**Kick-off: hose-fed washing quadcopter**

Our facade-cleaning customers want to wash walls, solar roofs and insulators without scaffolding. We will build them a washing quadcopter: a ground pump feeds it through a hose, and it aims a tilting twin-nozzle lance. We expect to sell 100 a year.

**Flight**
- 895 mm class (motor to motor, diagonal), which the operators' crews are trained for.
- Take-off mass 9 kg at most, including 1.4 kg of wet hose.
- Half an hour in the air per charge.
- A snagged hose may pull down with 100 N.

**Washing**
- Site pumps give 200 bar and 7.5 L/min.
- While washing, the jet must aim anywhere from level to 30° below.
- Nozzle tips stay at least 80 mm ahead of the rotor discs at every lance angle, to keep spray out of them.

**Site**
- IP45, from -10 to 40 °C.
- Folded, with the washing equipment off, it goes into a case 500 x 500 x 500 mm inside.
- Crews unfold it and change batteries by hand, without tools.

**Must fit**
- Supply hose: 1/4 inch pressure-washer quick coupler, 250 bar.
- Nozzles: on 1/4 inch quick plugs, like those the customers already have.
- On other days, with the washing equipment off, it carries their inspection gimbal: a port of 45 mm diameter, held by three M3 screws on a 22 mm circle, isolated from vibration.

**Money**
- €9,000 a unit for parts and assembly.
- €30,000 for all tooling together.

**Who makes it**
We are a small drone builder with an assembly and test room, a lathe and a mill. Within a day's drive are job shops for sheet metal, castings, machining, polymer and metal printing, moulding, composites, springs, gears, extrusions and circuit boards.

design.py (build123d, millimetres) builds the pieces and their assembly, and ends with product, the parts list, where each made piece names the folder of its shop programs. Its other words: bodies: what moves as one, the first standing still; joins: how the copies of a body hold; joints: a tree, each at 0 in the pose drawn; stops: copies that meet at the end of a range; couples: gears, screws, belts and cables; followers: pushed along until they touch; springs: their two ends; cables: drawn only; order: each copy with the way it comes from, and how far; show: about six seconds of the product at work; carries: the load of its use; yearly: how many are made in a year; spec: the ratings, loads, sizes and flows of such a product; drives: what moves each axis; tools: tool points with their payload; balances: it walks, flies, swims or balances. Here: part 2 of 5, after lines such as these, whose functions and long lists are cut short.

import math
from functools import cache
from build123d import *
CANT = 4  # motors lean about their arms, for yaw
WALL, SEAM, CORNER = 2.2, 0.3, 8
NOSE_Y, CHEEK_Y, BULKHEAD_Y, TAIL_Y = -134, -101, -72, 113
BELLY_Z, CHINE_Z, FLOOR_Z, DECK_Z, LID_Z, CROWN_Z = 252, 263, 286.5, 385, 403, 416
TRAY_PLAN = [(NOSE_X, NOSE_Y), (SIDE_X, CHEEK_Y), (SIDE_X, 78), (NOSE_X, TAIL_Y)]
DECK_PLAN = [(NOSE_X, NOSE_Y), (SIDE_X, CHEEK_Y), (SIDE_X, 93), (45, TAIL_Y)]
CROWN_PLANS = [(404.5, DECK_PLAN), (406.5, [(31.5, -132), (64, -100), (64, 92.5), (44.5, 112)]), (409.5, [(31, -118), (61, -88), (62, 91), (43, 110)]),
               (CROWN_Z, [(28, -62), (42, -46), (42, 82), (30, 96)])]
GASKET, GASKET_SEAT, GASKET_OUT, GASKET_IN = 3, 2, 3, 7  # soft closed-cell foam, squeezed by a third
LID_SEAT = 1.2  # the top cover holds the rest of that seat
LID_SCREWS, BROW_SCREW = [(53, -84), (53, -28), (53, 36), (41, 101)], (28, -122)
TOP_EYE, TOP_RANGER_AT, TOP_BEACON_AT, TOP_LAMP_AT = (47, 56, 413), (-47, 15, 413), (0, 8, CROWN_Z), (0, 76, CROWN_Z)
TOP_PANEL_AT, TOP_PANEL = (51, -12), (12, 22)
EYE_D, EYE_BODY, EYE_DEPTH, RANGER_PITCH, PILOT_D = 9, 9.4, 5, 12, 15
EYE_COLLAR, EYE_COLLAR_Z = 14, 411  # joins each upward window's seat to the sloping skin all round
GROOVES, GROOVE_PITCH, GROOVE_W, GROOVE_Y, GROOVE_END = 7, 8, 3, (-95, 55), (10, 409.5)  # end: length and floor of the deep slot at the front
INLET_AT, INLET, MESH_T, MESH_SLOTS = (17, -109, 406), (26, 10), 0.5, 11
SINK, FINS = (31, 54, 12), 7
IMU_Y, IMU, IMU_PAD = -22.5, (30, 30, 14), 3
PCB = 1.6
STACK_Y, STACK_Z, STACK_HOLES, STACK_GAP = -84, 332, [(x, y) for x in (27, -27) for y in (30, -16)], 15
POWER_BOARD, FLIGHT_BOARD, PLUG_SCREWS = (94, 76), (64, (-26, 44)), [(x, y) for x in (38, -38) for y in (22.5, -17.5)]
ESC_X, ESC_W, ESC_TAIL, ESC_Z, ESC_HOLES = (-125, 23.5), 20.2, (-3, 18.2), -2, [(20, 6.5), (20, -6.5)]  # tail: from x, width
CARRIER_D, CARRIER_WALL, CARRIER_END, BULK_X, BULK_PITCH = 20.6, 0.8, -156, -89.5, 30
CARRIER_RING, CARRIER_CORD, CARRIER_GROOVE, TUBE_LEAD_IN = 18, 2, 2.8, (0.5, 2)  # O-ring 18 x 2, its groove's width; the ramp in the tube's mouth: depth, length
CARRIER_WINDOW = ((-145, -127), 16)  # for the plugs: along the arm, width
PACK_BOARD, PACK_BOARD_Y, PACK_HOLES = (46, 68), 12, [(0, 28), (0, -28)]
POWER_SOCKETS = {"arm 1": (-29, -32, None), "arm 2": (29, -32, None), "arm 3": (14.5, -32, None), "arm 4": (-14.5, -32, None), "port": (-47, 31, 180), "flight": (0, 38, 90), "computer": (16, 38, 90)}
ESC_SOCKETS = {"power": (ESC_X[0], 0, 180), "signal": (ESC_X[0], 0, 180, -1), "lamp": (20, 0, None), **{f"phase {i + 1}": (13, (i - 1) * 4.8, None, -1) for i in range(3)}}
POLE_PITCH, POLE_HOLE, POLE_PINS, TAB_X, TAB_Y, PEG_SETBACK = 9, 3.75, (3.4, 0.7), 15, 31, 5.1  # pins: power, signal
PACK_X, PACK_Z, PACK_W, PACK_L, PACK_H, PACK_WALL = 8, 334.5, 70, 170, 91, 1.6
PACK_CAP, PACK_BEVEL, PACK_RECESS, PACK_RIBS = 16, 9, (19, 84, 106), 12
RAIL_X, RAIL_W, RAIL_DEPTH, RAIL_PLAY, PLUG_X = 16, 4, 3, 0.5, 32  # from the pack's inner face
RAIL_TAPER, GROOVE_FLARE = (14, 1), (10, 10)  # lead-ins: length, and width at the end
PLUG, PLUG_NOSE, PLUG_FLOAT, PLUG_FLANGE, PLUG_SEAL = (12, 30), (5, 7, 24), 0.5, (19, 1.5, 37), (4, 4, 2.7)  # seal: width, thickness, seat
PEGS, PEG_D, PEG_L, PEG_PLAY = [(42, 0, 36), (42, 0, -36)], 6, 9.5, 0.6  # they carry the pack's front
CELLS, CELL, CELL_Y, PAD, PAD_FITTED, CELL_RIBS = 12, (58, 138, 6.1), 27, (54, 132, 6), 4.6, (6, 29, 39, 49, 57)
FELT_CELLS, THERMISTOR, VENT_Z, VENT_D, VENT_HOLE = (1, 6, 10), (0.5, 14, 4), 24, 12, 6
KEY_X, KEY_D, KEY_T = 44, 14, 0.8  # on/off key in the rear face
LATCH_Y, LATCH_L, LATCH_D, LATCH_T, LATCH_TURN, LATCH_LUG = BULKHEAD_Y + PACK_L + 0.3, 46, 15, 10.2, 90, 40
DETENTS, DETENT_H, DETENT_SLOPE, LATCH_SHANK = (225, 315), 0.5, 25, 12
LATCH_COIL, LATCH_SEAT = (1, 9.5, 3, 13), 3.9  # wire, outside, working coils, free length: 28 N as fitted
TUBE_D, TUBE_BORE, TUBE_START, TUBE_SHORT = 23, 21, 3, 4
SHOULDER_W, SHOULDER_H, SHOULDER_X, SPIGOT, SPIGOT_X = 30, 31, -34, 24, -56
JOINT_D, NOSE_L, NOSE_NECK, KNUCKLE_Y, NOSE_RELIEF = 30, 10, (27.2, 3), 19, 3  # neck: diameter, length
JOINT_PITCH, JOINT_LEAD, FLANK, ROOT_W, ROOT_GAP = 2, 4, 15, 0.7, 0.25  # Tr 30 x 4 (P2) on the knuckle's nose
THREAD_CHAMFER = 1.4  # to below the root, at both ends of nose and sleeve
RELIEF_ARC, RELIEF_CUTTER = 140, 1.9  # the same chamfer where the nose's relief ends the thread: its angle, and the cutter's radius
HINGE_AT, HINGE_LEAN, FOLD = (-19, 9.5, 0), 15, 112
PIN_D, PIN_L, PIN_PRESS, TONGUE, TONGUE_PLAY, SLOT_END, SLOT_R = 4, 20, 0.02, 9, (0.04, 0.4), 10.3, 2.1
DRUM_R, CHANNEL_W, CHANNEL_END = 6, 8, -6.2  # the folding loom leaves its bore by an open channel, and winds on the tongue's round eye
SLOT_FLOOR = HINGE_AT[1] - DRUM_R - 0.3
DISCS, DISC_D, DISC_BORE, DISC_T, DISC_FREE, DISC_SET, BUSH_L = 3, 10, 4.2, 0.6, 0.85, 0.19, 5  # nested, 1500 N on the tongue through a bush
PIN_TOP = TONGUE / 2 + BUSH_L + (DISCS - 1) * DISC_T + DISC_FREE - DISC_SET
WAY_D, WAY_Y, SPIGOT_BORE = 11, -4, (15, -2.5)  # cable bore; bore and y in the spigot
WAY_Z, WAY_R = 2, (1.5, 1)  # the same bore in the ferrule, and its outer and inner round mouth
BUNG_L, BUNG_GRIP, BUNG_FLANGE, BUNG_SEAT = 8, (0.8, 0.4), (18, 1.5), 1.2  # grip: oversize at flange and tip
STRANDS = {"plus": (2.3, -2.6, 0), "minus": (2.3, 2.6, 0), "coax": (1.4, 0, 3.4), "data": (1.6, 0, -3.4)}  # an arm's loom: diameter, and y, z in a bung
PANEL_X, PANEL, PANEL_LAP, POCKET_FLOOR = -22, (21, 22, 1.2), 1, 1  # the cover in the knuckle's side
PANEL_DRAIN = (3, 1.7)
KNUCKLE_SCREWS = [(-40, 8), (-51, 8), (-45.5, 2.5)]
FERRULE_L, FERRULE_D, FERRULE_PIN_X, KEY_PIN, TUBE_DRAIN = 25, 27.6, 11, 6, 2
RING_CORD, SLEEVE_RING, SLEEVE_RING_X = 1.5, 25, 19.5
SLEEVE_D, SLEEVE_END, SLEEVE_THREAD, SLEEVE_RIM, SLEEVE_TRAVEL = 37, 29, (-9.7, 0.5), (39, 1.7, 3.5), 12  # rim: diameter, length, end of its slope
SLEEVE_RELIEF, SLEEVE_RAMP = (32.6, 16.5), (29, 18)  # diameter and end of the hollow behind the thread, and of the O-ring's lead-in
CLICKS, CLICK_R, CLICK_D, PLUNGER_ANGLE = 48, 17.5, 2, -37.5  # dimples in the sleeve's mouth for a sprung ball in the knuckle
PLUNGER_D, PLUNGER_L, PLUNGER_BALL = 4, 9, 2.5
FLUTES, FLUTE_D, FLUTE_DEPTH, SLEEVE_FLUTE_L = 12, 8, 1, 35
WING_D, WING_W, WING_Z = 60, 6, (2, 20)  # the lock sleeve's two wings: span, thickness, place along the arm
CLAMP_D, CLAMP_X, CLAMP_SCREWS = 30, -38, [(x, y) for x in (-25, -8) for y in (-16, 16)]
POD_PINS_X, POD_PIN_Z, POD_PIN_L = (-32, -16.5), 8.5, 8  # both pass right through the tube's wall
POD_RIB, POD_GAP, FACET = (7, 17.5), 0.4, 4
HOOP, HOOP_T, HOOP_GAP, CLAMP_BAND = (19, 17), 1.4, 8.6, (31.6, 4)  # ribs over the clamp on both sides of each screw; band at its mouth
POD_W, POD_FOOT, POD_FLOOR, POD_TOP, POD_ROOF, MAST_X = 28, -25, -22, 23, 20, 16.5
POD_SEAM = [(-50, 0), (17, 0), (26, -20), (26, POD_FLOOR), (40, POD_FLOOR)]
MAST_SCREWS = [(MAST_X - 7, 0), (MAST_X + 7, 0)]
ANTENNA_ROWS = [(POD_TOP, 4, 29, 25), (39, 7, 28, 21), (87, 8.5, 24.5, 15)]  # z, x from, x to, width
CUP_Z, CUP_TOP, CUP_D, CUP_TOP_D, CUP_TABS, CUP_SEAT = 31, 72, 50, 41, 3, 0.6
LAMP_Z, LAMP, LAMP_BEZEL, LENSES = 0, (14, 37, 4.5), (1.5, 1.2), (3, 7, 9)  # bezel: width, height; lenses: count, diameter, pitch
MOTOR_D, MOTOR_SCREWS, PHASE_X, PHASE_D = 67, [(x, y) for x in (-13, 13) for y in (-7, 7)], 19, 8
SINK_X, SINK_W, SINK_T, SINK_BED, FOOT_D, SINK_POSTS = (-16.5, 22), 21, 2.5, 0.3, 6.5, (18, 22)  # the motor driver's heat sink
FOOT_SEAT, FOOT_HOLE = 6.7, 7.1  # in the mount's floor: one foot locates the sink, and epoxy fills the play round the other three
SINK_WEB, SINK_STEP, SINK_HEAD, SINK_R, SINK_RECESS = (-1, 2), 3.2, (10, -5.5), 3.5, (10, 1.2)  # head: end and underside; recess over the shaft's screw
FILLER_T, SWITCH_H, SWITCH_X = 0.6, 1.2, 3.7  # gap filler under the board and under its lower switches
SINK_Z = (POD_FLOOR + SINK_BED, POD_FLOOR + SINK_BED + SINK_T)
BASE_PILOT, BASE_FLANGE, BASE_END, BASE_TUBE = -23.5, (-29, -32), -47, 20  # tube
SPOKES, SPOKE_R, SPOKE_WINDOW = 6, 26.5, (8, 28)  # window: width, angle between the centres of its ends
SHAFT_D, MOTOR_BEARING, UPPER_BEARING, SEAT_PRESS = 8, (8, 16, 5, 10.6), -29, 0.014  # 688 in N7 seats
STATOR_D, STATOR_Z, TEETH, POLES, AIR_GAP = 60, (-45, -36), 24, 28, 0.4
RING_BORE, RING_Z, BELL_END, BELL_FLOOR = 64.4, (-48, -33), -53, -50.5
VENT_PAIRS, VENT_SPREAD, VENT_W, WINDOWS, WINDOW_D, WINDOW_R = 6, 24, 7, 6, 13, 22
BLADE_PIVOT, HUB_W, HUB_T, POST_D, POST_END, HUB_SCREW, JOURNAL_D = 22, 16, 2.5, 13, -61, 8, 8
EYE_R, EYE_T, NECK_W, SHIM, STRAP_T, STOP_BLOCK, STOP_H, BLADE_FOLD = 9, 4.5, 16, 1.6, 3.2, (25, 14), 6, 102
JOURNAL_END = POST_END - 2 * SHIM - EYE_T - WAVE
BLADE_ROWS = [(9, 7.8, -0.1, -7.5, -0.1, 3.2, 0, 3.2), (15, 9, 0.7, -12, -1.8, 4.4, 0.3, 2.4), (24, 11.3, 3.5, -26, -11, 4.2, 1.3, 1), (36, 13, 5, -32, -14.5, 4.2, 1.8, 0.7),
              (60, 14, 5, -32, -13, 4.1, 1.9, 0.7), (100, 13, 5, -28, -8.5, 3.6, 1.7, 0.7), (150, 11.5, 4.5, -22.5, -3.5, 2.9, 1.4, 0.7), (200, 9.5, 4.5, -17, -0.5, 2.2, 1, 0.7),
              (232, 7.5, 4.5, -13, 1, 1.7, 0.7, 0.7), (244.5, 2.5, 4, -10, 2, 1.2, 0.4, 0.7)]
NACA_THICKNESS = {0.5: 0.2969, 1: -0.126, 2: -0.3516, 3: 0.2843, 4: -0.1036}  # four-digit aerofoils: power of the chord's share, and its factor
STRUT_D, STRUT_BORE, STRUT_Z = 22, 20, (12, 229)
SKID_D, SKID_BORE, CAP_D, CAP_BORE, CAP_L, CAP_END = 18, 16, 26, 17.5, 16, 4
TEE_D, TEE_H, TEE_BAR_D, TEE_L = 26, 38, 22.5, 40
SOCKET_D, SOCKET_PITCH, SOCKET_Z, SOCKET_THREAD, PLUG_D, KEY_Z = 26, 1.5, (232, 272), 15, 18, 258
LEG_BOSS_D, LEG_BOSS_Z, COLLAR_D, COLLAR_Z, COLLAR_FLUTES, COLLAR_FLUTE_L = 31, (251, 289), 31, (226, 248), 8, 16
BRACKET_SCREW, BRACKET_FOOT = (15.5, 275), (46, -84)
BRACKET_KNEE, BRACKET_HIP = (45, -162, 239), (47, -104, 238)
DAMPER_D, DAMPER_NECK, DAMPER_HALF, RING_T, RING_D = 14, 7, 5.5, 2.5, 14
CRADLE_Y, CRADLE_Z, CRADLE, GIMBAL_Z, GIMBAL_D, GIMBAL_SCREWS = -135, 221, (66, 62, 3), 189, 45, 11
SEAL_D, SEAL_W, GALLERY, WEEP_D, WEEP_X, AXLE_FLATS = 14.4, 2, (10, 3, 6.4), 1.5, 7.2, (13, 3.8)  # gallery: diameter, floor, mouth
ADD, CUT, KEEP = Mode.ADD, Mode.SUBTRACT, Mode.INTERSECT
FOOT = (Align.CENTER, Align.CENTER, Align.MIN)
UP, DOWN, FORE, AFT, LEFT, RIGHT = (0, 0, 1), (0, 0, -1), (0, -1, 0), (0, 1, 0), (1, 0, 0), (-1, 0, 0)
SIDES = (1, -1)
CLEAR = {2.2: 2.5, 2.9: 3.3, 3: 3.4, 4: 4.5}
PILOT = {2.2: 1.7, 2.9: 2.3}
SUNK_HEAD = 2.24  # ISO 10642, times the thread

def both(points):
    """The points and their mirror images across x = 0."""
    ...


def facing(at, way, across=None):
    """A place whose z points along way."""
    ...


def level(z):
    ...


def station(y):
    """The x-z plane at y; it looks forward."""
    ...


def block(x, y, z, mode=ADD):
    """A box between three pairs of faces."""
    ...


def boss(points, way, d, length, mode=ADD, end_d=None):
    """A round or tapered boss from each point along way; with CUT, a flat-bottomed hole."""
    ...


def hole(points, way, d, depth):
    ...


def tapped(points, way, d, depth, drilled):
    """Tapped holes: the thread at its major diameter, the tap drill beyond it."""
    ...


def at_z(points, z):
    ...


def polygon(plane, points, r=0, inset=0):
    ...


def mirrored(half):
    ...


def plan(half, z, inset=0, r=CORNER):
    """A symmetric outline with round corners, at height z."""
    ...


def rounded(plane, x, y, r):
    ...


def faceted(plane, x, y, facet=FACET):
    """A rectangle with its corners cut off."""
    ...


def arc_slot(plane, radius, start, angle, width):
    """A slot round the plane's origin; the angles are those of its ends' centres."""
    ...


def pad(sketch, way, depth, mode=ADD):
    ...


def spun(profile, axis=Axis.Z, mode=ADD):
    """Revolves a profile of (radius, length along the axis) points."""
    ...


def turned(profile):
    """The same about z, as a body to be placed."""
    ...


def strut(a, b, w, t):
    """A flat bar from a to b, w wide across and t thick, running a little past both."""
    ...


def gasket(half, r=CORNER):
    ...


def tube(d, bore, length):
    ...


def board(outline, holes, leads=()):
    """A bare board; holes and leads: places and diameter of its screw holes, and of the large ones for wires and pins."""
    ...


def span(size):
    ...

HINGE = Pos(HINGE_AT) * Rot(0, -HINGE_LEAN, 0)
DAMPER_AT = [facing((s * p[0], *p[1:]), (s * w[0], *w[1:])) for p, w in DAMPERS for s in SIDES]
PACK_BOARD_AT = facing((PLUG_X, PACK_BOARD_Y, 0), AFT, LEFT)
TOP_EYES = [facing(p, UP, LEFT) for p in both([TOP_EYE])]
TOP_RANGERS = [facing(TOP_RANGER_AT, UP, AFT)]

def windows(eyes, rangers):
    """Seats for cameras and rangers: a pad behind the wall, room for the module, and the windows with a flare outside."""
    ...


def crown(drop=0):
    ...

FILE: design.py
def cover_room(gap=0):
    """The hollow under the top cover, less gap at its sides."""
    with BuildPart() as room:
        loft([plan(DECK_PLAN, LID_Z, GASKET_IN + gap, 4)] + [plan(half, z - WALL, inset + gap, 4) for (z, half), inset in zip(CROWN_PLANS[2:], (5, 1))], ruled=True)
    return room.part


@cache
def make_top_cover():
    inlets, fixings, (front, back), (deep, floor) = both([INLET_AT]), both(LID_SCREWS + [BROW_SCREW]), GROOVE_Y, GROOVE_END
    with BuildPart() as grooves:
        with GridLocations(GROOVE_PITCH, 0, GROOVES, 1):
            block(span(GROOVE_W), (front, back), (LID_Z, CROWN_Z + 1))
        add(crown(1), mode=CUT)
        boss([TOP_BEACON_AT], DOWN, 24, 5, CUT)
        with GridLocations(GROOVE_PITCH, 0, GROOVES, 1):
            block(span(GROOVE_W), (front, front + deep), (floor, CROWN_Z))
    with BuildPart() as panel:
        with Locations(*both([(*TOP_PANEL_AT, CROWN_Z)])):
            Box(*TOP_PANEL, 20)
        add(crown(0.5), mode=CUT)
    lenses = both([TOP_EYE[:2]]) + [(TOP_RANGER_AT[0], TOP_RANGER_AT[1] + y) for y in span(RANGER_PITCH)]
    with BuildPart() as backing:  # screw bosses and window collars that close on the skin, and a bed under the deep slots
        boss(at_z(fixings, LID_Z), UP, 7.6, CROWN_Z - LID_Z)
        boss(at_z(lenses, EYE_COLLAR_Z), UP, EYE_COLLAR, CROWN_Z - EYE_COLLAR_Z)
        block(span(GROOVES * GROOVE_PITCH - 2), (front - 1.5, front + deep + 1.5), (floor - 1.2, CROWN_Z))
        add(crown(0.6), mode=KEEP)
    with BuildPart() as cover:
        add(crown())
        add(cover_room(), mode=CUT)
        pad(plan(DECK_PLAN, LID_Z, GASKET_OUT - 0.2, CORNER - GASKET_OUT + 0.2), UP, GASKET_SEAT - LID_SEAT, CUT)
        add(backing.part)
        with Locations(*inlets):  # air inlets, each with a ledge for its filter and mesh
            block(span(INLET[0] + 3), span(INLET[1] + 3), (-1.2, 3))
            block(span(INLET[0] + 0.4), span(INLET[1] + 0.4), (0, 10), CUT)
            block(span(INLET[0] - 3), span(INLET[1] - 3), (-2, 0), CUT)
        hole(at_z(fixings, LID_Z), UP, CLEAR[2.2], 4)
        hole(at_z(fixings, LID_Z + 3), UP, 5, 12)
        windows(TOP_EYES, TOP_RANGERS)
        hole([TOP_BEACON_AT, TOP_LAMP_AT], DOWN, 10.2, 3)
        add([grooves.part, panel.part], mode=CUT)
    return cover.part


def make_vent_mesh():
    with BuildPart() as mesh:
        with BuildSketch():
            RectangleRounded(*INLET, 1)
            with GridLocations(2, 0, MESH_SLOTS, 1):
                SlotOverall(INLET[1] - 3, 1.1, rotation=90, mode=CUT)
        extrude(amount=MESH_T)
    return mesh.part


def make_top_gasket():
    return gasket(DECK_PLAN)


def make_chassis_gasket():
    return gasket(TRAY_PLAN)


def make_heat_sink():
    w, length, h = SINK
    with BuildPart() as sink:
        block(span(w), span(length), (0, 2))
        with GridLocations((w - 1.3) / (FINS - 1), 0, FINS, 1):
            Box(1.3, length, h, align=FOOT)
    return sink.part


def make_inertial_pad():
    with BuildPart() as foam:
        pad(rounded(Plane.XY, span(IMU[0]), span(IMU[1]), 3), UP, IMU_PAD)
    return foam.part


def make_power_board():
    poles = both([(PACK_X + PLUG_X, PACK_Z - STACK_Z + s * POLE_PITCH) for s in SIDES])
    peg = (POWER_SOCKETS["port"][0] + PEG_SETBACK, POWER_SOCKETS["port"][1])
    arms = [(POWER_SOCKETS[f"arm {n}"][0] + x, POWER_SOCKETS[f"arm {n}"][1]) for n in range(1, 5) for x in span(5)]
    signals = both([(PACK_X + PLUG_X, PACK_Z - STACK_Z)])
    return board(rounded(Plane.XY, *map(span, POWER_BOARD), 2), [(STACK_HOLES, 3.2), (PLUG_SCREWS, 2.5)], [(poles, POLE_HOLE), (signals, 0.85), ([peg], 3), (arms, 3)])


def make_flight_board():
    return board(rounded(Plane.XY, span(FLIGHT_BOARD[0]), FLIGHT_BOARD[1], 2), [(STACK_HOLES, 3.2)])


def make_plug_seal():
    """Closed-cell foam, tight round the plug; the pack's socket squeezes it."""
    rim, t, _ = PLUG_SEAL
    with BuildPart() as seal:
        pad(rounded(Plane.XY, span(PLUG[0] + 2 * rim), span(PLUG[1] + 2 * rim), 1), UP, t)
        block(span(PLUG[0]), span(PLUG[1]), (0, t), CUT)
    return seal.part


# ---------------------------------------------------------------- batteries (x from the inner face, y from the plug end)
def pack_section(y, width=PACK_W, height=PACK_H, inset=0):
    h = height / 2
    return polygon(station(y), [(0, -h), (width - PACK_BEVEL, -h), (width, PACK_BEVEL - h), (width, h - PACK_BEVEL), (width - PACK_BEVEL, h), (0, h)], 1.5, inset)


def pack_grooves(y):
    for s in SIDES:
        block([RAIL_X + x for x in span(RAIL_W + 2 * RAIL_PLAY)], y, (s * (PACK_H / 2 - RAIL_DEPTH), s * PACK_H), CUT)


@cache
def make_battery_case():
    start, ramp, end = PACK_RECESS
    stack = CELLS * CELL[2] / 2 + PAD_FITTED
    with BuildPart() as case:
        loft([pack_section(PACK_CAP), pack_section(PACK_L - 10), pack_section(PACK_L, PACK_W - 6, PACK_H - 4)], ruled=True)
        loft([pack_section(PACK_CAP, inset=PACK_WALL), pack_section(PACK_L - 10, inset=PACK_WALL), pack_section(PACK_L - PACK_WALL, PACK_W - 5, PACK_H - 3.4, PACK_WALL)], ruled=True, mode=CUT)
        block((PACK_W - 7, PACK_W - 1), (start - 1, end + 2), span(72))
        for s in SIDES:  # ribs that grip the cell stack through its foam pads
            block((RAIL_X - 4.2, RAIL_X + 4.2), (PACK_CAP, PACK_L - 1), (s * stack, s * (PACK_H / 2 - 2.5)))
            block((RAIL_X - 4.2, RAIL_X + 4.2), (PACK_CAP, PACK_L - 6), (s * (PACK_H / 2 - 3), s * (PACK_H / 2 - 1.2)))
            for x in CELL_RIBS:
                block((x - 0.6, x + 0.6), (CELL_Y, PACK_L - 10), (s * stack, s * (PACK_H / 2 - 1)))
        pack_grooves((0, PACK_L))
        pad(polygon(level(-34), [(PACK_W, start + 1), (PACK_W - 5, start + 1), (PACK_W - 5, ramp), (PACK_W, end)]), UP, 68, CUT)
        with Locations(*[(PACK_W - 3, (start + ramp) / 2 + 2, z * 5.4) for z in (k - (PACK_RIBS - 1) / 2 for k in range(PACK_RIBS))]):
            Box(5, ramp - start - 6, 2)
        block((PACK_W - 5.5, PACK_W - 1), (start + 9, start + 11), span(68))
        hole([(KEY_X, PACK_L, 0)], FORE, KEY_D + 0.6, KEY_T / 2)
        hole([(KEY_X, PACK_L, 0)], FORE, 4, PACK_WALL)
        hole([(KEY_X, PACK_L, VENT_Z)], FORE, VENT_HOLE, PACK_WALL)
    return case.part


@cache
def make_battery_cap():
    (lead_in, mouth), floor = GROOVE_FLARE, PACK_H / 2 - RAIL_DEPTH
    with BuildPart() as cap:
        loft([pack_section(0, PACK_W - 12, PACK_H - 3), pack_section(4, PACK_W - 9), pack_section(PACK_CAP)], ruled=True)
        pad(pack_section(PACK_CAP, PACK_W - 0.1, inset=PACK_WALL + 0.1), AFT, 1.8)  # locating lip
        for s in SIDES:
            block((RAIL_X - 4.5, RAIL_X + 4.5), (PACK_CAP, PACK_CAP + 2), (s * 30, s * PACK_H), CUT)
        loft([pack_section(PACK_WALL, PACK_W - 11, PACK_H - 1, 3.4), pack_section(PACK_CAP + 2, PACK_W, PACK_H - 1, 3.4)], ruled=True, mode=CUT)
        for s in SIDES:
            block([RAIL_X + x for x in span(mouth + 3)], (1, PACK_CAP), (s * (floor - PACK_WALL), s * (PACK_H / 2 - 1.6)))
            flare = [(RAIL_X + x, y) for x, y in mirrored([(mouth / 2, 0), (RAIL_W / 2 + RAIL_PLAY, lead_in)])]
            pad(polygon(level(s * floor), flare), (0, 0, s), RAIL_DEPTH, CUT)
        pack_grooves((0, PACK_CAP))
        with Locations((PLUG_X, 0, 0)):  # the socket's flange lies in the face, so that the plug presses it on its seat
            w, t, h = PLUG_FLANGE
            block(span(w + 3), (1, t + 2), span(h + 3))
            block(span(w + 0.4), (0, t), span(h + 0.4), CUT)
            block(span(PLUG[0] + 0.4), (0, t + 2), span(PLUG[1] + 0.4), CUT)
        boss([(x, 1, z) for x, _, z in PEGS], AFT, PEG_D + 3.4, PEG_L + 0.8)
        hole(PEGS, AFT, PEG_D + PEG_PLAY, PEG_L + 0.5)
        boss(PEGS, AFT, PEG_D + 2.4, 1, CUT, end_d=PEG_D + PEG_PLAY)
        with Locations(PACK_BOARD_AT):
            boss(at_z(PACK_HOLES, 0), DOWN, 6, PACK_BOARD_Y - 1)
            hole(at_z(PACK_HOLES, 0), DOWN, PILOT[2.2], 7)
    return cap.part


def make_cell_pad():
    """Squeezed by a quarter; the two take up the cells' tolerance, or 8 per cent of swelling."""
    with BuildPart() as foam:
        pad(rounded(Plane.XY, span(PAD[0]), span(PAD[1]), 3), UP, PAD[2])
    return foam.part


def make_battery_board():
    poles, tabs = [(0, s * POLE_PITCH) for s in SIDES], [(-TAB_X, s * TAB_Y) for s in SIDES]
    return board(rounded(Plane.XY, *map(span, PACK_BOARD), 2), [(PACK_HOLES, 2.5)], [(poles, POLE_HOLE), ([(0, 0)], 0.85), (tabs, 3)])


def detent_ribs(angles, inner, outer):
    """Shallow ridges that run outward on z = 0."""
    foot = DETENT_H / math.tan(math.radians(DETENT_SLOPE))
    with BuildPart() as ribs:
        for angle in angles:
            across = Plane.YZ.rotated((0, 0, angle)).offset(inner)
            pad(polygon(across, [(-foot, 0), (foot, 0), (0, DETENT_H)]), across.z_dir, outer - inner)
    return ribs.part


def latch_sector(start, angle, inner, outer, height):
    with BuildPart() as sector:
        revolve(rounded(Plane.XZ.rotated((0, 0, start)), (inner, outer), (0, height), 0), Axis.Z, angle)
    return sector.part


def make_battery_latch():
    """A turn button across both packs; upright, it lets them pass. Its spring clicks it over the seat's ribs at both ends."""
    with BuildPart() as latch:
        with BuildSketch():
            SlotOverall(LATCH_L, 11)
        extrude(amount=6)
        fillet(latch.edges().group_by(Axis.Z)[-1], 2)
        chamfer(latch.edges().group_by(Axis.Z)[0], 1.2)  # pushes a pack its last millimetre
        Cylinder(LATCH_D / 2, LATCH_T, align=FOOT)
        hole([(0, 0, 0)], UP, 5.3, LATCH_T)
        hole([(0, 0, LATCH_SEAT)], UP, LATCH_COIL[1] + 0.7, LATCH_T)
        add(detent_ribs({angle - turn for angle in DETENTS for turn in (0, LATCH_TURN)}, 4, LATCH_D / 2 + 0.5), mode=CUT)
        add(latch_sector(90 - LATCH_TURN - LATCH_LUG / 2 - 1, LATCH_TURN + LATCH_LUG + 2, 4.6, LATCH_D / 2 + 0.2, 2.8), mode=CUT)
    return latch.part


# ---------------------------------------------------------------- legs
def make_leg_socket():
    low, high = SOCKET_Z
    r, bore, relief = SOCKET_D / 2, PLUG_D / 2, low + SOCKET_THREAD
    with BuildPart() as socket:  # M26 x 1.5 at its mouth
        spun([(bore + 0.5, low), (r - 1, low), (r, low + 1), (r, relief), (r - 1.1, relief), (r - 1.1, relief + 3), (r, relief + 3), (r, high - 0.5), (r - 0.5, high), (bore, high), (bore, low + 0.5)])
        hole([(0, -r, KEY_Z)], AFT, PIN_D - PIN_PRESS, SOCKET_D)
    return socket.part


def make_leg_plug():
    low, r, tail = STRUT_Z[1], PLUG_D / 2 - 0.03, STRUT_BORE / 2 - 0.05
    with BuildPart() as plug:
        spun([(6, low - 20), (tail - 0.5, low - 20), (tail, low - 19.5), (tail, low), (12, low), (12, SOCKET_Z[0]), (r, SOCKET_Z[0]), (r, KEY_Z + 2), (r - 1, KEY_Z + 3), (6, KEY_Z + 3)])
        block(span(PIN_D + 0.1), span(PLUG_D + 2), (KEY_Z - 3, KEY_Z + 4), CUT)  # keys the leg on the socket's pin
    return plug.part


def flute_centres(d, count, z):
    return [(place * Pos(0, 0, z)).position for place in PolarLocations(d / 2 + FLUTE_D / 2 - FLUTE_DEPTH, count).local_locations]


def make_leg_collar():
    low, high = COLLAR_Z
    r, lip, thread = COLLAR_D / 2, STRUT_D / 2 + 0.2, SOCKET_D / 2
    with BuildPart() as collar:
        spun([(lip, low), (r - 1.5, low), (r, low + 1.5), (r, high - 0.5), (r - 0.5, high), (thread, high), (thread, STRUT_Z[1] + 4), (thread + 0.2, STRUT_Z[1] + 4), (thread + 0.2, STRUT_Z[1]), (lip, STRUT_Z[1])])
        hole(flute_centres(COLLAR_D, COLLAR_FLUTES, low), UP, FLUTE_D, COLLAR_FLUTE_L)
    return collar.part


def make_skid_tee():
    with BuildPart() as tee:
        boss([(0, -TEE_L / 2, 0)], AFT, TEE_BAR_D, TEE_L)
        with BuildSketch(level(1)):
            Ellipse(TEE_BAR_D / 2 - 0.5, TEE_L / 2 - 3)
        with BuildSketch(level(16)):
            Circle(TEE_D / 2)
        loft()
        boss([(0, 0, 16)], UP, TEE_D, TEE_H - 16)
        hole([(0, -TEE_L / 2, 0)], AFT, SKID_D + 0.2, TEE_L)
        hole([(0, 0, STRUT_Z[0])], UP, STRUT_D + 0.2, TEE_H)
    return tee.part


def make_skid_cap():
    """z = 0 is the closed end."""
    r = CAP_D / 2
    with BuildPart() as cap:
        spun([(0, 0), (r - 2, 0), (r, 2), (r, 7), (r - 0.6, 7.6), (r, 8.2), (r, CAP_L - 3), (r - 2, CAP_L), (CAP_BORE / 2, CAP_L), (CAP_BORE / 2, CAP_END), (0, CAP_END)])
    return cap.part

# ---------------------------------------------------------------- front camera bracket
def damper_rings(side):
    """Eyes for the four dampers, above (1) or below (-1) their balls."""
    with Locations(*DAMPER_AT):
        boss([(0, 0, side * DAMPER_HALF)], (0, 0, side), RING_D, RING_T)
        hole([(0, 0, -DAMPER_HALF)], UP, DAMPER_D + 1, 2 * DAMPER_HALF)
        hole([(0, 0, side * DAMPER_HALF)], (0, 0, side), DAMPER_NECK, RING_T)
        hole([(0, 0, side * (DAMPER_HALF + RING_T))], (0, 0, side), RING_D - 2.5, 4)


def ring_centre(k, side):
    return (DAMPER_AT[k] * Pos(0, 0, side * (DAMPER_HALF + RING_T / 2))).position


@cache
def make_camera_bracket():
    x, z = BRACKET_SCREW
    with BuildPart() as bracket:
        pad(rounded(station(NOSE_Y), span(48), (z - 3.5, z + 3.5), 3), FORE, 4)
        strut(*both([BRACKET_KNEE]), 6, 4.8)
        for k, s in enumerate(SIDES):
            top, elbow, knee, hip, foot = [(s * p[0], *p[1:]) for p in ((21, NOSE_Y - 2.6, z - 0.5), (28, NOSE_Y - 6, z - 6), BRACKET_KNEE, BRACKET_HIP, (BRACKET_FOOT[0], BRACKET_FOOT[1] - 5, BELLY_Z - 4))]
            for a, b in ((top, elbow), (elbow, knee), (knee, ring_centre(k, 1)), (knee, hip), (hip, ring_centre(k + 2, 1)), (hip, foot)):
                strut(a, b, 6, 4.4)
        boss(at_z(both([BRACKET_FOOT]), BELLY_Z), DOWN, 11, 4)
        block(span(140), (NOSE_Y, 0), (BELLY_Z, 300), CUT)
        hole(at_z(both([BRACKET_FOOT]), BELLY_Z), DOWN, CLEAR[3], 4)
        hole(at_z(both([BRACKET_FOOT]), BELLY_Z - 4), DOWN, 6.2, 8)
        hole(both([(x, NOSE_Y, z)]), FORE, CLEAR[3], 4)
        hole(both([(x, NOSE_Y - 4, z)]), FORE, 6.2, 8)
        damper_rings(1)
    return bracket.part


@cache
def make_camera_cradle():
    w, length, t = CRADLE
    with BuildPart() as cradle:
        pad(rounded(level(CRADLE_Z), span(w), (CRADLE_Y - length / 2, CRADLE_Y + length / 2), 5), UP, t)
        for s in SIDES:
            pad(rounded(level(CRADLE_Z), (s * 24 - 4, s * 24 + 4), (CRADLE_Y - 24, CRADLE_Y + 24), 3), UP, t, CUT)
        boss([(0, CRADLE_Y, CRADLE_Z)], UP, 36, 10)
        for k, (x, y) in enumerate([(s * (w / 2 - 2), CRADLE_Y + e * (length / 2 - 2)) for e in (-1, 1) for s in SIDES]):
            strut((x, y, CRADLE_Z + t / 2), ring_centre(k, -1), 6, 3.4)
        damper_rings(-1)
        with Locations((0, CRADLE_Y, CRADLE_Z)):
            hole([(0, 0, 0)], UP, 9, 10)
            with PolarLocations(GIMBAL_SCREWS, 3, 90):
                hole([(0, 0, 0)], UP, CLEAR[3], 10)
                hole([(0, 0, 5)], UP, 6.2, 5)
    return cradle.part


def make_damper():
    neck, half, top = DAMPER_NECK / 2, DAMPER_HALF, DAMPER_HALF + RING_T
    with BuildPart() as damper:
        with BuildSketch(Plane.XZ):
            with BuildLine():
                Polyline((4.5, -half), (neck, -half), (neck, -top), (5.2, -top), (4.5, -top - 2), (0, -top - 2), (0, 21), (1.7, 21), (1.7, top + 2.5), (5.2, top + 1), (5.2, top), (neck, top), (neck, half), (4.5, half))
                ThreePointArc((4.5, half), (DAMPER_D / 2, 0), (4.5, -half))
            make_face()
        revolve(axis=Axis.Z)
    return damper.part


# ---------------------------------------------------------------- arm joint
def hinge_slab(y, start, across, r=0):
    """The band that the tongue swings in, seen from the side it folds to."""
    return rounded(Plane(Pos(0, y - HINGE_AT[1], 0) * HINGE * Plane.XZ.location), (start, 40), across, r)


def tongue_slot():
    return hinge_slab(SLOT_FLOOR, -SLOT_END, (-TONGUE / 2 - TONGUE_PLAY[0], TONGUE / 2 + TONGUE_PLAY[1]), SLOT_R)


def loom_channel():
    """Opens the cable way into the tongue's slot."""
    with BuildSketch(Plane(Pos(0, WAY_Y - HINGE_AT[1], 0) * HINGE * Plane.XZ.location)) as channel:
        SlotCenterPoint((20, 0), (CHANNEL_END, 0), CHANNEL_W)
    return channel.sketch


def way_mouth(x, inward, radius):
    """Rounds an edge of the ferrule's cable way."""
    r = WAY_D / 2 + radius
    with BuildPart() as flare:
        with BuildSketch(Plane.XZ):
            Rectangle(r, radius, align=Align.MIN)
            with Locations((r, radius)):
                Circle(radius, mode=CUT)
        revolve(axis=Axis.Z)
    add(facing((x, WAY_Y, WAY_Z), inward) * flare.part, mode=CUT)


def knuckle_panel(y, inset=0):
    w, h, _ = PANEL
    return rounded(station(y), (PANEL_X - w / 2 + inset, PANEL_X + w / 2 - inset), span(h - 2 * inset), 4.5 - inset)


SLEEVE_CREST = (JOINT_D - JOINT_PITCH) / 2
NOSE_ROOT, SLEEVE_ROOT = SLEEVE_CREST - ROOT_GAP, JOINT_D / 2 + ROOT_GAP
SLEEVE_PHASE = JOINT_PITCH / 2 + 0.05  # tight, it bears on the flanks that face the body
PLUNGER_AT = (Rot(PLUNGER_ANGLE, 0, 0) * Pos(-NOSE_L, CLICK_R, 0)).position


def threaded(profile, root, clear, phase=0, hand=1):
    """A ring about z with the joint's two starts cut into it, from the radius clear to root."""
    mouth = ROOT_W / 2 + abs(clear - root) * math.tan(math.radians(FLANK))
    with BuildPart() as turn:
        with BuildLine():
            Helix(JOINT_LEAD, JOINT_LEAD, root, lefthand=hand < 0)
        sweep(polygon(Plane.XZ, [(root, -ROOT_W / 2), (clear, -mouth), (clear, mouth), (root, ROOT_W / 2)]), is_frenet=True)
    with BuildPart() as ring:
        spun(profile)
        for k in range(-8, 1):
            add(Pos(0, 0, phase + k * JOINT_PITCH) * turn.part, mode=CUT)
    return ring.part


@cache
def make_left_knuckle(hand=1):
    (neck, undercut), r, side = NOSE_NECK, JOINT_D / 2, -SHOULDER_W / 2
    nose = threaded([(0, -NOSE_L), (neck / 2, -NOSE_L), (neck / 2, undercut - NOSE_L), (r, undercut - NOSE_L + THREAD_CHAMFER), (r, -THREAD_CHAMFER), (r - THREAD_CHAMFER, 0), (0, 0)],
                    NOSE_ROOT, r + 0.3, hand=hand)
    with BuildPart() as knuckle:
        pad(rounded(Plane.YZ.offset(SHOULDER_X), (side, KNUCKLE_Y), span(SHOULDER_H), 4), LEFT, -SHOULDER_X - NOSE_L)
        pad(rounded(Plane.YZ.offset(SPIGOT_X), span(SPIGOT), span(SPIGOT), 2), LEFT, SHOULDER_X - SPIGOT_X)
        chamfer(knuckle.faces().sort_by(Axis.X)[0].edges(), 0.4)
        add(Rot(0, 90, 0) * nose)
        block((-NOSE_RELIEF, 0), (SLOT_FLOOR, JOINT_D), span(40), CUT)
        run_out = arc_slot(Plane.YZ.offset(-NOSE_RELIEF), r - THREAD_CHAMFER + RELIEF_CUTTER, -RELIEF_ARC / 2, RELIEF_ARC, 2 * RELIEF_CUTTER)
        extrude(run_out, amount=-THREAD_CHAMFER - 0.2, taper=45, mode=CUT)
        hole([(0, WAY_Y, 0)], RIGHT, WAY_D, -SPIGOT_X)
        hole([(SPIGOT_X, SPIGOT_BORE[1], 0)], LEFT, SPIGOT_BORE[0], PANEL_X - SPIGOT_X)
        pad(knuckle_panel(side), AFT, PANEL[2], CUT)
        pad(knuckle_panel(side, PANEL_LAP), AFT, POCKET_FLOOR - side, CUT)
        pad(tongue_slot(), AFT, 20, CUT)
        pad(loom_channel(), AFT, 20, CUT)
        tapped([PLUNGER_AT], RIGHT, PLUNGER_D, PLUNGER_L + 2, -SHOULDER_X - NOSE_L)
        with Locations(HINGE):  # the pin's shoulder seats in the lower lug, and so sets the discs
            hole([(0, 0, 0)], UP, DISC_D, 20)
            hole([(0, 0, PIN_TOP - PIN_L)], UP, PIN_D, PIN_L / 2)
            hole([(0, 0, 0)], DOWN, 3, 20)
        for s in SIDES:
            tapped(at_z(KNUCKLE_SCREWS, s * SPIGOT / 2), (0, 0, -s), 3, 9, 10.5)
    return knuckle.part


def make_knuckle_cover():
    """The knuckle is wet inside, and drains through whichever notch is the lower."""
    with BuildPart() as cover:
        pad(knuckle_panel(-SHOULDER_W / 2, 0.25), AFT, PANEL[2])
        with Locations(*[(PANEL_X, -SHOULDER_W / 2, s * (PANEL[1] / 2 - 0.25)) for s in SIDES]):
            Box(PANEL_DRAIN[0], 3 * PANEL[2], 2 * PANEL_DRAIN[1], mode=CUT)
    return cover.part


def make_loom_bung():
    """Seals an arm's loom in its bore, and takes the pull of the fold on its flange. It is slit to each hole with a knife, and the slits close as it goes in."""
    (flange, t), (root, tip) = BUNG_FLANGE, ((SPIGOT_BORE[0] + grip) / 2 for grip in BUNG_GRIP)
    with BuildPart() as bung:
        spun([(0, -t), (flange / 2, -t), (flange / 2, 0), (root, 0), (tip, BUNG_L - 1), (tip - 0.6, BUNG_L), (0, BUNG_L)])
        for d, x, y in STRANDS.values():
            hole([(x, y, -t)], UP, d, BUNG_L + t)
    return bung.part


def make_right_knuckle():
    """The mirror image, but for the hand of its thread."""
    with BuildPart() as knuckle:
        add(make_left_knuckle(-1))
        mirror(about=Plane.XZ, mode=Mode.REPLACE)
    return knuckle.part


FERRULE_STUB = HINGE_AT[0] - DRUM_R - 2


@cache
def make_left_ferrule():
    r, bore, groove = FERRULE_D / 2, TUBE_D / 2 + 0.05, [SLEEVE_RING_X + x for x in span(SEAL_W)]
    with BuildPart() as tongue:
        with BuildSketch(Plane(HINGE).offset(-20)):
            with Locations((20, 0)):
                SlotCenterToCenter(40, 2 * DRUM_R)
        extrude(amount=40)
        with BuildSketch(station(0)) as side:
            add(Plane.XZ.to_local_coords(hinge_slab(0, -10, span(TONGUE))))
            with Locations((20, 0)):
                Rectangle(40, 60)
            fillet(side.vertices().filter_by_position(Axis.X, -0.1, 0.1).filter_by_position(Axis.Y, -15, 15), SLOT_R)
        extrude(amount=-20, mode=KEEP)
        boss([(0, 0, 0)], RIGHT, FERRULE_D, -FERRULE_STUB, KEEP)
    with BuildPart() as ferrule:
        spun([(0, 0), (r, 0), (r, FERRULE_L - 0.3), (r - 0.3, FERRULE_L), (bore + 0.4, FERRULE_L), (bore, FERRULE_L - 0.4), (bore, TUBE_START), (0, TUBE_START)], Axis.X)
        spun([(SLEEVE_RING / 2 + 0.15, groove[0]), (r, groove[0]), (r, groove[1]), (SLEEVE_RING / 2 + 0.15, groove[1])], Axis.X, CUT)
        add(tongue.part)
        hole([(0, WAY_Y, WAY_Z)], LEFT, WAY_D, TUBE_START)
        way_mouth(0, LEFT, WAY_R[0])
        way_mouth(TUBE_START, RIGHT, WAY_R[1])
        hole([(FERRULE_PIN_X, 0, 0)], AFT, PIN_D - PIN_PRESS, r)
        with Locations(HINGE):
            hole([(0, 0, -10)], UP, PIN_D + 0.03, 20)
    return ferrule.part


def make_right_ferrule():
    with BuildPart() as ferrule:
        add(make_left_ferrule())
        mirror(about=Plane.XZ, mode=Mode.REPLACE)
    return ferrule.part


def click_places():
    return [(place * Pos(0, 0, SLEEVE_THREAD[0])).position for place in PolarLocations(CLICK_R, CLICKS).local_locations]


def make_lock_sleeve():
    """z along the arm. A union nut: it screws onto the knuckle, and its lip draws the ferrule against the butt face. Of the joint's own metal, it stays tight in sun and frost;
    its rim closes on the knuckle as it locks, and clicks over the ball there."""
    r, mouth, bore, lip = SLEEVE_D / 2, SLEEVE_CREST + THREAD_CHAMFER, FERRULE_D / 2 + 0.1, TUBE_D / 2 + 0.5
    (start, end), (rim, land, slope), (hollow, hollow_end), (ramp, ramp_end) = SLEEVE_THREAD, SLEEVE_RIM, SLEEVE_RELIEF, SLEEVE_RAMP
    profile = [(mouth, start), (rim / 2 - 0.3, start), (rim / 2, start + 0.3), (rim / 2, start + land), (r, start + slope), (r, SLEEVE_END - 7), (r - 1.2, SLEEVE_END - 3.5), (r - 4, SLEEVE_END),
               (lip, SLEEVE_END), (lip, FERRULE_L), (bore, FERRULE_L), (bore, ramp_end), (ramp / 2, hollow_end), (hollow / 2, hollow_end), (hollow / 2, end),
               (mouth, end), (SLEEVE_CREST, end - THREAD_CHAMFER), (SLEEVE_CREST, start + THREAD_CHAMFER)]
    with BuildPart() as sleeve:
        add(threaded(profile, SLEEVE_ROOT, SLEEVE_CREST - 0.3, SLEEVE_PHASE))
        hole(flute_centres(SLEEVE_D, FLUTES, SLEEVE_END), DOWN, FLUTE_D, SLEEVE_FLUTE_L)
        with BuildPart():  # wings for a gloved hand, upright on the arm; they start inside the sleeve's wall
            pad(rounded(level(WING_Z[0]), span(WING_D), span(WING_W), 2.5), UP, WING_Z[1] - WING_Z[0])
            hole([(0, 0, WING_Z[0])], UP, SLEEVE_D - 3, WING_Z[1] - WING_Z[0])
        with Locations(*click_places()):
            add(turned([(0, 0), (CLICK_D / 2, 0), (0, CLICK_D / 2)]), mode=CUT)
    return sleeve.part


def arm_tube(reach):
    """Drilled on top for the pod's pins, at the sides for the ferrule's at either cant, and underneath to drain.
    A ramp at the pod's end leads the carrier's O-ring in, and the holes that it passes are deburred inside."""
    cant, pod = math.radians(CANT), reach - TUBE_START
    mouth, (depth, ramp) = pod - TUBE_SHORT, TUBE_LEAD_IN
    with BuildPart() as arm:
        add(tube(TUBE_D, TUBE_BORE, mouth))
        spun([(TUBE_BORE / 2, mouth - ramp), (TUBE_BORE / 2 + depth, mouth), (TUBE_BORE / 2, mouth)], mode=CUT)
        hole([(0, 0, pod + x) for x in POD_PINS_X], RIGHT, PIN_D + 0.05, TUBE_D)
        hole([(0, 0, pod + CARRIER_END - 4)], LEFT, TUBE_DRAIN, TUBE_D)
        for s in SIDES:
            hole([(0, 0, FERRULE_PIN_X - TUBE_START)], (-math.sin(cant), s * math.cos(cant), 0), PIN_D + 0.05, TUBE_D)
    return arm.part


# ---------------------------------------------------------------- pods
@cache
def pod_shell():
    """The skin of a pod, from which motor mount and cap are cut."""
    with BuildPart() as pod:
        pad(polygon(station(POD_W / 2), [(-27, 0), (-27, -15), (-18, POD_FOOT), (10, POD_FOOT), (10, 0)]), FORE, POD_W)
        fillet(pod.edges().filter_by(Plane.XZ).filter_by_position(Axis.X, -28, -20).filter_by_position(Axis.Z, -24, -1), 2)
        boss([(CLAMP_X, 0, 0)], LEFT, CLAMP_D, 45)
        boss([(CLAMP_X, 0, 0)], LEFT, *CLAMP_BAND)
        fillet(pod.faces().sort_by(Axis.X)[0].edges(), 1.5)
        z, x0, x1, w = ANTENNA_ROWS[0]
        loft([faceted(level(h), (2, 30), span(POD_W + 0.4)) for h in (POD_FOOT, 18)] + [faceted(level(z), (x0, x1), span(w))], ruled=True)
        pad(rounded(Plane.YZ.offset(CLAMP_X + 2), span(POD_RIB[0]), (0, POD_RIB[1]), 1.5), LEFT, 3 - CLAMP_X)
        boss([(0, 0, POD_FOOT)], UP, 42, 2.6, end_d=38)
        boss(at_z(CLAMP_SCREWS, -9), UP, 8.4, 20)
        boss(at_z(CLAMP_SCREWS, -9), DOWN, 8.4, 3, end_d=5)
        for x in (x + side for x, _ in CLAMP_SCREWS[::2] for side in span(HOOP_GAP)):
            with BuildSketch(Plane.YZ.offset(x)):
                Ellipse(*HOOP)
                split(bisect_by=Plane.ZX.offset(POD_GAP))
            extrude(amount=HOOP_T / 2, both=True)
        hole([(-TUBE_SHORT, 0, 0)], RIGHT, TUBE_D, 40)
        hole([(-TUBE_SHORT, 0, 0)], LEFT, TUBE_BORE, 12)
        pad(rounded(level(POD_FLOOR), (-2, 27), span(23.6), 3), UP, 23, CUT)
        pad(rounded(level(0), (6, 27), span(20.6), 3), UP, POD_ROOF, CUT)
        block((SINK_X[0] - 0.5, 0), span(SINK_W + 0.6), (POD_FLOOR, -14), CUT)
    return pod.part


def pod_lower(gap):
    """What lies under the pod's seam, grown by gap."""
    with BuildPart() as zone:
        pad(polygon(station(30), POD_SEAM + [(40, -40), (-50, -40)], inset=-gap), FORE, 60)
    return zone.part


@cache
def make_motor_mount():
    with BuildPart() as mount:
        add(pod_shell())
        add(pod_lower(-POD_GAP / 2), mode=KEEP)
        block((20, 28), span(16), (POD_FOOT, POD_FLOOR - 0.2))
        hole(at_z(CLAMP_SCREWS, 0), DOWN, PILOT[2.9], 10)
        hole([(0, 0, POD_FOOT)], UP, BASE_TUBE + 0.2, 3.2)
        boss([(PHASE_X, 0, POD_FOOT)], DOWN, PHASE_D - 0.4, POD_FOOT - BASE_FLANGE[1])  # clocks the motor, and lines the way for its leads
        hole([(PHASE_X, 0, POD_FOOT)], DOWN, 5.2, POD_FOOT - BASE_FLANGE[1])
        boss([(PHASE_X, 0, POD_FOOT)], UP, 5.2, POD_FLOOR - POD_FOOT, CUT, end_d=7)
        hole(at_z(MOTOR_SCREWS[:1], POD_FOOT), UP, FOOT_SEAT, POD_FLOOR - POD_FOOT)
        hole(at_z(MOTOR_SCREWS[1:], POD_FOOT), UP, FOOT_HOLE, POD_FLOOR - POD_FOOT)
        hole(at_z(MOTOR_SCREWS, POD_FLOOR), UP, FOOT_HOLE, -POD_FLOOR)
    return mount.part


def sink_side():
    """The driver sink from the side, without its feet: plate, web and head, and the wall that the board is screwed to."""
    (tail, nose), (low, high), (back, front), (end, under), (post, _) = SINK_X, SINK_Z, SINK_WEB, SINK_HEAD, SINK_POSTS
    top, step = ESC_Z - FILLER_T, ESC_Z - FILLER_T - SWITCH_H
    with BuildSketch(Plane.XZ) as side:
        Polygon((tail, low), (nose, low), (nose, ESC_Z), (post, ESC_Z), (post, high), (front, high), (front, under), (end, under), (end, step), (SINK_STEP, step), (SINK_STEP, top), (back, top), (back, high), (tail, high), align=None)
        fillet(side.vertices().filter_by(lambda v: back <= v.X <= front and v.Y <= under), SINK_R)
    return side.sketch


def make_driver_sink():
    """Its feet reach through the mount's floor and stand on the motor's base: the motor screws clamp metal on metal, and the bridge's heat follows them out into the rotor's wash."""
    low, high = SINK_Z
    with BuildPart() as sink:
        extrude(sink_side(), amount=SINK_W / 2, both=True)
        boss(at_z(MOTOR_SCREWS, low), DOWN, FOOT_D, low - POD_FOOT)
        hole(at_z(MOTOR_SCREWS, high), DOWN, CLEAR[3], high - POD_FOOT)
        hole([(0, 0, low)], UP, *SINK_RECESS)
        hole([(PHASE_X, 0, low)], UP, PHASE_D, ESC_Z - low)
        tapped(at_z(ESC_HOLES, ESC_Z), DOWN, 2, 5.5, 7)
    return sink.part


def make_gap_filler():
    back, end, top, step = SINK_WEB[0], SINK_HEAD[0], ESC_Z - FILLER_T, ESC_Z - FILLER_T - SWITCH_H
    with BuildPart() as filler:
        side = [(back, top), (SINK_STEP, top), (SINK_STEP, step), (end, step), (end, step + FILLER_T), (SWITCH_X, step + FILLER_T), (SWITCH_X, ESC_Z), (back, ESC_Z)]
        extrude(polygon(Plane.XZ, side), amount=(SINK_W - 1) / 2, both=True)
    return filler.part


@cache
def make_pod_cap():
    with BuildPart() as cap:
        add(pod_shell())
        add(pod_lower(POD_GAP / 2), mode=CUT)
        hole([(x, 0, 0) for x in POD_PINS_X], UP, PIN_D + 0.1, POD_PIN_Z + POD_PIN_L)  # its pins set the cant, and keep the pod on the tube
        hole(at_z(CLAMP_SCREWS, 0), UP, CLEAR[2.9], 12)
        hole(at_z(CLAMP_SCREWS, 7), UP, 6.2, 12)
        hole(at_z(MAST_SCREWS, POD_ROOF), UP, CLEAR[2.2], 4)
        hole([(MAST_X, 0, POD_ROOF)], UP, 6, 4)
        pad(rounded(Plane.YZ.offset(28.5), span(LAMP[0] + 2 * LAMP_BEZEL[0]), [LAMP_Z + z for z in span(LAMP[1] + 2 * LAMP_BEZEL[0])], 3.5), LEFT, 1.5 + LAMP_BEZEL[1])
        pad(rounded(Plane.YZ.offset(28.5), span(LAMP[0] + 0.3), (LAMP_Z - LAMP[1] / 2 - 0.15, LAMP_Z + LAMP[1] / 2 + 0.15), 2), LEFT, 3, CUT)
        hole([(29, 0, LAMP_Z + 10)], RIGHT, 4, 3)
    return cap.part


def make_pod_seal():
    """The bead that fills the seam between mount and cap."""
    with BuildPart() as seal:
        add(pod_shell())
        add(pod_lower(POD_GAP / 2), mode=KEEP)
        add(pod_lower(-POD_GAP / 2), mode=CUT)
        hole(at_z(CLAMP_SCREWS, -1), UP, CLEAR[2.9], 2)
    return seal.part


def make_antenna_blade():
    with BuildPart() as mast:
        loft([faceted(level(z), (x0, x1), span(w)) for z, x0, x1, w in ANTENNA_ROWS], ruled=True)
        chamfer(mast.edges().group_by(Axis.Z)[-1], 0.8)
        loft([faceted(level(z - 2), (x0 + 1.6, x1 - 1.6), span(w - 3.2), FACET - 1) for z, x0, x1, w in ANTENNA_ROWS[1:]], ruled=True, mode=CUT)
        block((MAST_X - 0.55, MAST_X + 3.5), span(9.4), (POD_TOP, 40), CUT)
        hole([(MAST_X, 0, POD_TOP)], UP, 5, 4)
        hole(at_z(MAST_SCREWS, POD_TOP), UP, PILOT[2.2], 9)
    return mast.part


CUP_SCREWS = [(MAST_X + CUP_D / 2 * math.cos(a), CUP_D / 2 * math.sin(a)) for a in (2 * math.pi * k / CUP_TABS for k in range(CUP_TABS))]


def make_cup_base():
    z, x0, x1, w = ANTENNA_ROWS[0]
    with BuildPart() as base:
        pad(faceted(level(z), (x0, x1), span(w)), UP, CUP_Z - z)
        boss([(MAST_X, 0, CUP_Z)], UP, CUP_D + 1, 2.5)
        boss([(MAST_X, 0, CUP_Z)], UP, CUP_D - 7.3, 4)  # centres the cup
        boss(at_z(CUP_SCREWS, CUP_Z), UP, 6, 2.5)
        hole(at_z(CUP_SCREWS, CUP_Z), UP, CLEAR[2.2], 3)
        hole(at_z(CUP_SCREWS, CUP_Z), UP, 6.4, CUP_SEAT)
        hole([(MAST_X, 0, z)], UP, 6, 14)
        hole(at_z(MAST_SCREWS, z), UP, PILOT[2.2], 9)
    return base.part


def make_antenna_cup():
    low, r, top = CUP_Z + 2.5, CUP_D / 2, CUP_TOP_D / 2
    with BuildPart() as cup:
        with Locations((MAST_X, 0, 0)):
            add(turned([(0, low), (r + 0.5, low), (r + 0.5, low + 4), (r - 1, low + 5), (top, CUP_TOP), (0, CUP_TOP)]))
        fillet(cup.edges().group_by(Axis.Z)[-1], 3)
        boss(at_z(CUP_SCREWS, low), UP, 6, 6.4, end_d=4.4)
        boss([(MAST_X, 0, low)], UP, CUP_D - 7, 6, CUT)
        boss([(MAST_X, 0, low + 6)], UP, CUP_D - 7, CUP_TOP - low - 8, CUT, end_d=CUP_TOP_D - 4)
        hole(at_z(CUP_SCREWS, low), UP, PILOT[2.2], 5.2)
    return cup.part


def make_motor_board():
    (tail, head), (step, narrow) = ESC_X, ESC_TAIL
    edge = [(tail, narrow / 2), (step - 2, narrow / 2), (step + 1, ESC_W / 2), (head, ESC_W / 2)]
    return board(polygon(Plane.XY, [(x, -y) for x, y in edge] + edge[::-1], 1), [(ESC_HOLES, 2.5)], [([ESC_SOCKETS[f"phase {i + 1}"][:2] for i in range(3)], 2.15)])


CARRIER_RING_X = CARRIER_END + BUNG_L / 2


def make_driver_carrier():
    """Holds the motor board by both edges inside the tube, and keeps it off the carbon. An O-ring round its neck and a bung in it close the tube."""
    r, bore, groove, neck, end, mouth = CARRIER_D / 2, CARRIER_D / 2 - CARRIER_WALL, CARRIER_RING / 2, SPIGOT_BORE[0] / 2, CARRIER_END, ESC_TAIL[0] - 2.5
    (low, high), (window, width) = (CARRIER_RING_X + x for x in span(CARRIER_GROOVE)), CARRIER_WINDOW
    with BuildPart() as carrier:
        spun([(neck, end), (r - 0.9, end), (r, end + 1.5), (r, low), (groove, low), (groove, high), (r, high), (r, mouth), (bore, mouth), (bore, end + BUNG_L), (neck, end + BUNG_L)], Axis.X)
        block(window, span(width), span(2 * r), CUT)
        with BuildPart():
            for s in SIDES:
                for z in ((ESC_Z - 1, ESC_Z - 0.1), (ESC_Z + PCB + 0.1, ESC_Z + PCB + 1)):
                    block((ESC_X[0] - 1.5, mouth), (s * (ESC_TAIL[1] / 2 - 0.6), s * r), z)
                block((ESC_X[0] - 1.5, ESC_X[0] - 0.3), (s * (ESC_TAIL[1] / 2 - 0.6), s * r), (ESC_Z - 1, ESC_Z + PCB + 1))  # stops the board
            boss([(end, 0, 0)], LEFT, CARRIER_D - 0.4, mouth - end, KEEP)
        block((window[0], mouth), span(6), (0, r), CUT)  # the bulk capacitor stands in this slot
    return carrier.part


# ---------------------------------------------------------------- motors and propellers
def base_window():
    width, angle = SPOKE_WINDOW
    return arc_slot(Plane.XY, SPOKE_R, (360 / SPOKES - angle) / 2, angle, width)


def make_motor_base():
    tube_r, seat, (top, under) = BASE_TUBE / 2, (MOTOR_BEARING[1] - SEAT_PRESS) / 2, BASE_FLANGE
    with BuildPart() as base:
        spun([(seat + 0.3, BASE_PILOT), (tube_r - 0.3, BASE_PILOT), (tube_r, BASE_PILOT - 0.3), (tube_r, POD_FOOT), (24, POD_FOOT), (28, top), (MOTOR_D / 2 - 0.5, top), (MOTOR_D / 2, top - 0.5), (MOTOR_D / 2, under),
              (11.5, under), (11.5, STATOR_Z[1]), (tube_r, STATOR_Z[1]), (tube_r, BASE_END + 0.3), (tube_r - 0.3, BASE_END), (seat + 0.3, BASE_END), (seat, BASE_END + 0.3),
              (seat, BASE_END + MOTOR_BEARING[2]), (7, BASE_END + MOTOR_BEARING[2]), (7, UPPER_BEARING), (seat, UPPER_BEARING), (seat, BASE_PILOT - 0.3)])
        hole(at_z(MOTOR_SCREWS, POD_FOOT), DOWN, 3, POD_FOOT - under)
        hole([(PHASE_X, 0, POD_FOOT)], DOWN, PHASE_D, POD_FOOT - under)
        with BuildSketch(level(POD_FOOT)):
            with PolarLocations(0, SPOKES):
                add(base_window())
        extrude(amount=under - POD_FOOT, mode=CUT)
    return base.part


def make_motor_bell():
    r, spigot, rim = MOTOR_D / 2, RING_BORE / 2 - 0.02, RING_Z[0]
    with BuildPart() as bell:
        spun([(SHAFT_D / 2, BELL_END), (r - 0.5, BELL_END), (r, BELL_END + 0.5), (r, rim), (spigot, rim), (spigot, rim + 1.5), (30.5, rim + 1.5), (30.5, BELL_FLOOR),
              (14, BELL_FLOOR), (14, rim), (5.2, rim), (5.2, BASE_END), (SHAFT_D / 2, BASE_END)])
        for angle in span(VENT_SPREAD):
            with PolarLocations(r - 1, VENT_PAIRS, angle):
                block(span(8), span(VENT_W), (BELL_FLOOR, rim + 2), CUT)
        with PolarLocations(WINDOW_R, WINDOWS, 180 / WINDOWS):
            hole([(0, 0, BELL_END)], UP, WINDOW_D, 3)
        hole(at_z(both([(HUB_SCREW, 0)]), BELL_END), UP, 3, rim - BELL_END)
    return bell.part


SHAFT_TOP = UPPER_BEARING + MOTOR_BEARING[2] - 0.1


def make_motor_shaft():
    r = SHAFT_D / 2
    with BuildPart() as shaft:
        spun([(0, BELL_END - 2), (4.7, BELL_END - 2), (4.97, BELL_END - 1.7), (4.97, BELL_END), (r + 0.015, BELL_END), (r + 0.015, BASE_END - 0.5), (r, BASE_END - 0.4), (r, SHAFT_TOP - 0.4), (r - 0.4, SHAFT_TOP), (0, SHAFT_TOP)])
        tapped([(0, 0, SHAFT_TOP)], DOWN, 4, 8.5, 10.5)
    return shaft.part


def make_bearing_spacer():
    return tube(MOTOR_BEARING[3], SHAFT_D + 0.1, UPPER_BEARING - BASE_END - MOTOR_BEARING[2])


def make_blade_hub():
    """Each post ends in the journal that a blade swings on."""
    pivots = both([(BLADE_PIVOT, 0)])
    with BuildPart() as hub:
        with BuildSketch(level(BELL_END)):
            SlotCenterToCenter(2 * BLADE_PIVOT, HUB_W)
        extrude(amount=-HUB_T)
        boss(at_z(pivots, BELL_END), DOWN, POST_D, BELL_END - POST_END)
        boss(at_z(pivots, POST_END), DOWN, JOURNAL_D - 0.05, POST_END - JOURNAL_END)
        chamfer(hub.edges().group_by(Axis.Z)[0], 0.3)
        tapped(at_z(pivots, JOURNAL_END), UP, 4, 8.5, 10.5)
        hole(at_z(both([(HUB_SCREW, 0)]), BELL_END), DOWN, CLEAR[3], HUB_T)
        hole([(0, 0, BELL_END)], DOWN, 10, HUB_T)
    return hub.part


def make_blade_strap():
    """Screwed tight on both journals, it shares the blades' pull with the hub; the block between them stops the folding blades."""
    with BuildPart() as strap:
        with BuildSketch():
            SlotCenterToCenter(2 * BLADE_PIVOT, HUB_W)
        extrude(amount=STRAP_T)
        pad(rounded(level(STRAP_T), *map(span, STOP_BLOCK), 1), UP, STOP_H)
        with Locations(*[facing(p, DOWN) for p in both([(BLADE_PIVOT, 0, 0)])]):
            CounterSinkHole(2.1, SUNK_HEAD * 2, STRAP_T, 90)
        hole(both([(HUB_SCREW, 0, 0)]), UP, 6, STRAP_T + STOP_H)  # the hub screws pass through
    return strap.part


def blade_section(x, lead_y, lead_z, trail_y, trail_z, thickness, camber, tail):
    """A four-digit aerofoil: one curve from the tail round the nose and back."""
    def skin(angle):
        u = 1 - math.cos(math.radians(angle))
        half = 5 * thickness * sum(factor * u**power for power, factor in NACA_THICKNESS.items()) + u * tail / 2
        return lead_y + u * (trail_y - lead_y), lead_z + u * (trail_z - lead_z) + 4 * camber * u * (1 - u) + math.copysign(half, angle)

    angles = range(-90, 91, 10)
    with BuildSketch(Plane.YZ.offset(x)) as section:
        with BuildLine():
            add(Edge.make_spline([skin(a) for a in angles], parameters=list(angles)))
            Line(skin(90), skin(-90))
        make_face()
    return section.sketch


@cache
def make_ccw_blade():
    with BuildPart() as blade:
        loft([blade_section(*row) for row in BLADE_ROWS])
        block((0, 12), span(NECK_W), span(EYE_T))
        Cylinder(EYE_R, EYE_T)
        Cylinder(JOURNAL_D / 2 + 0.1, EYE_T, mode=CUT)
    return blade.part
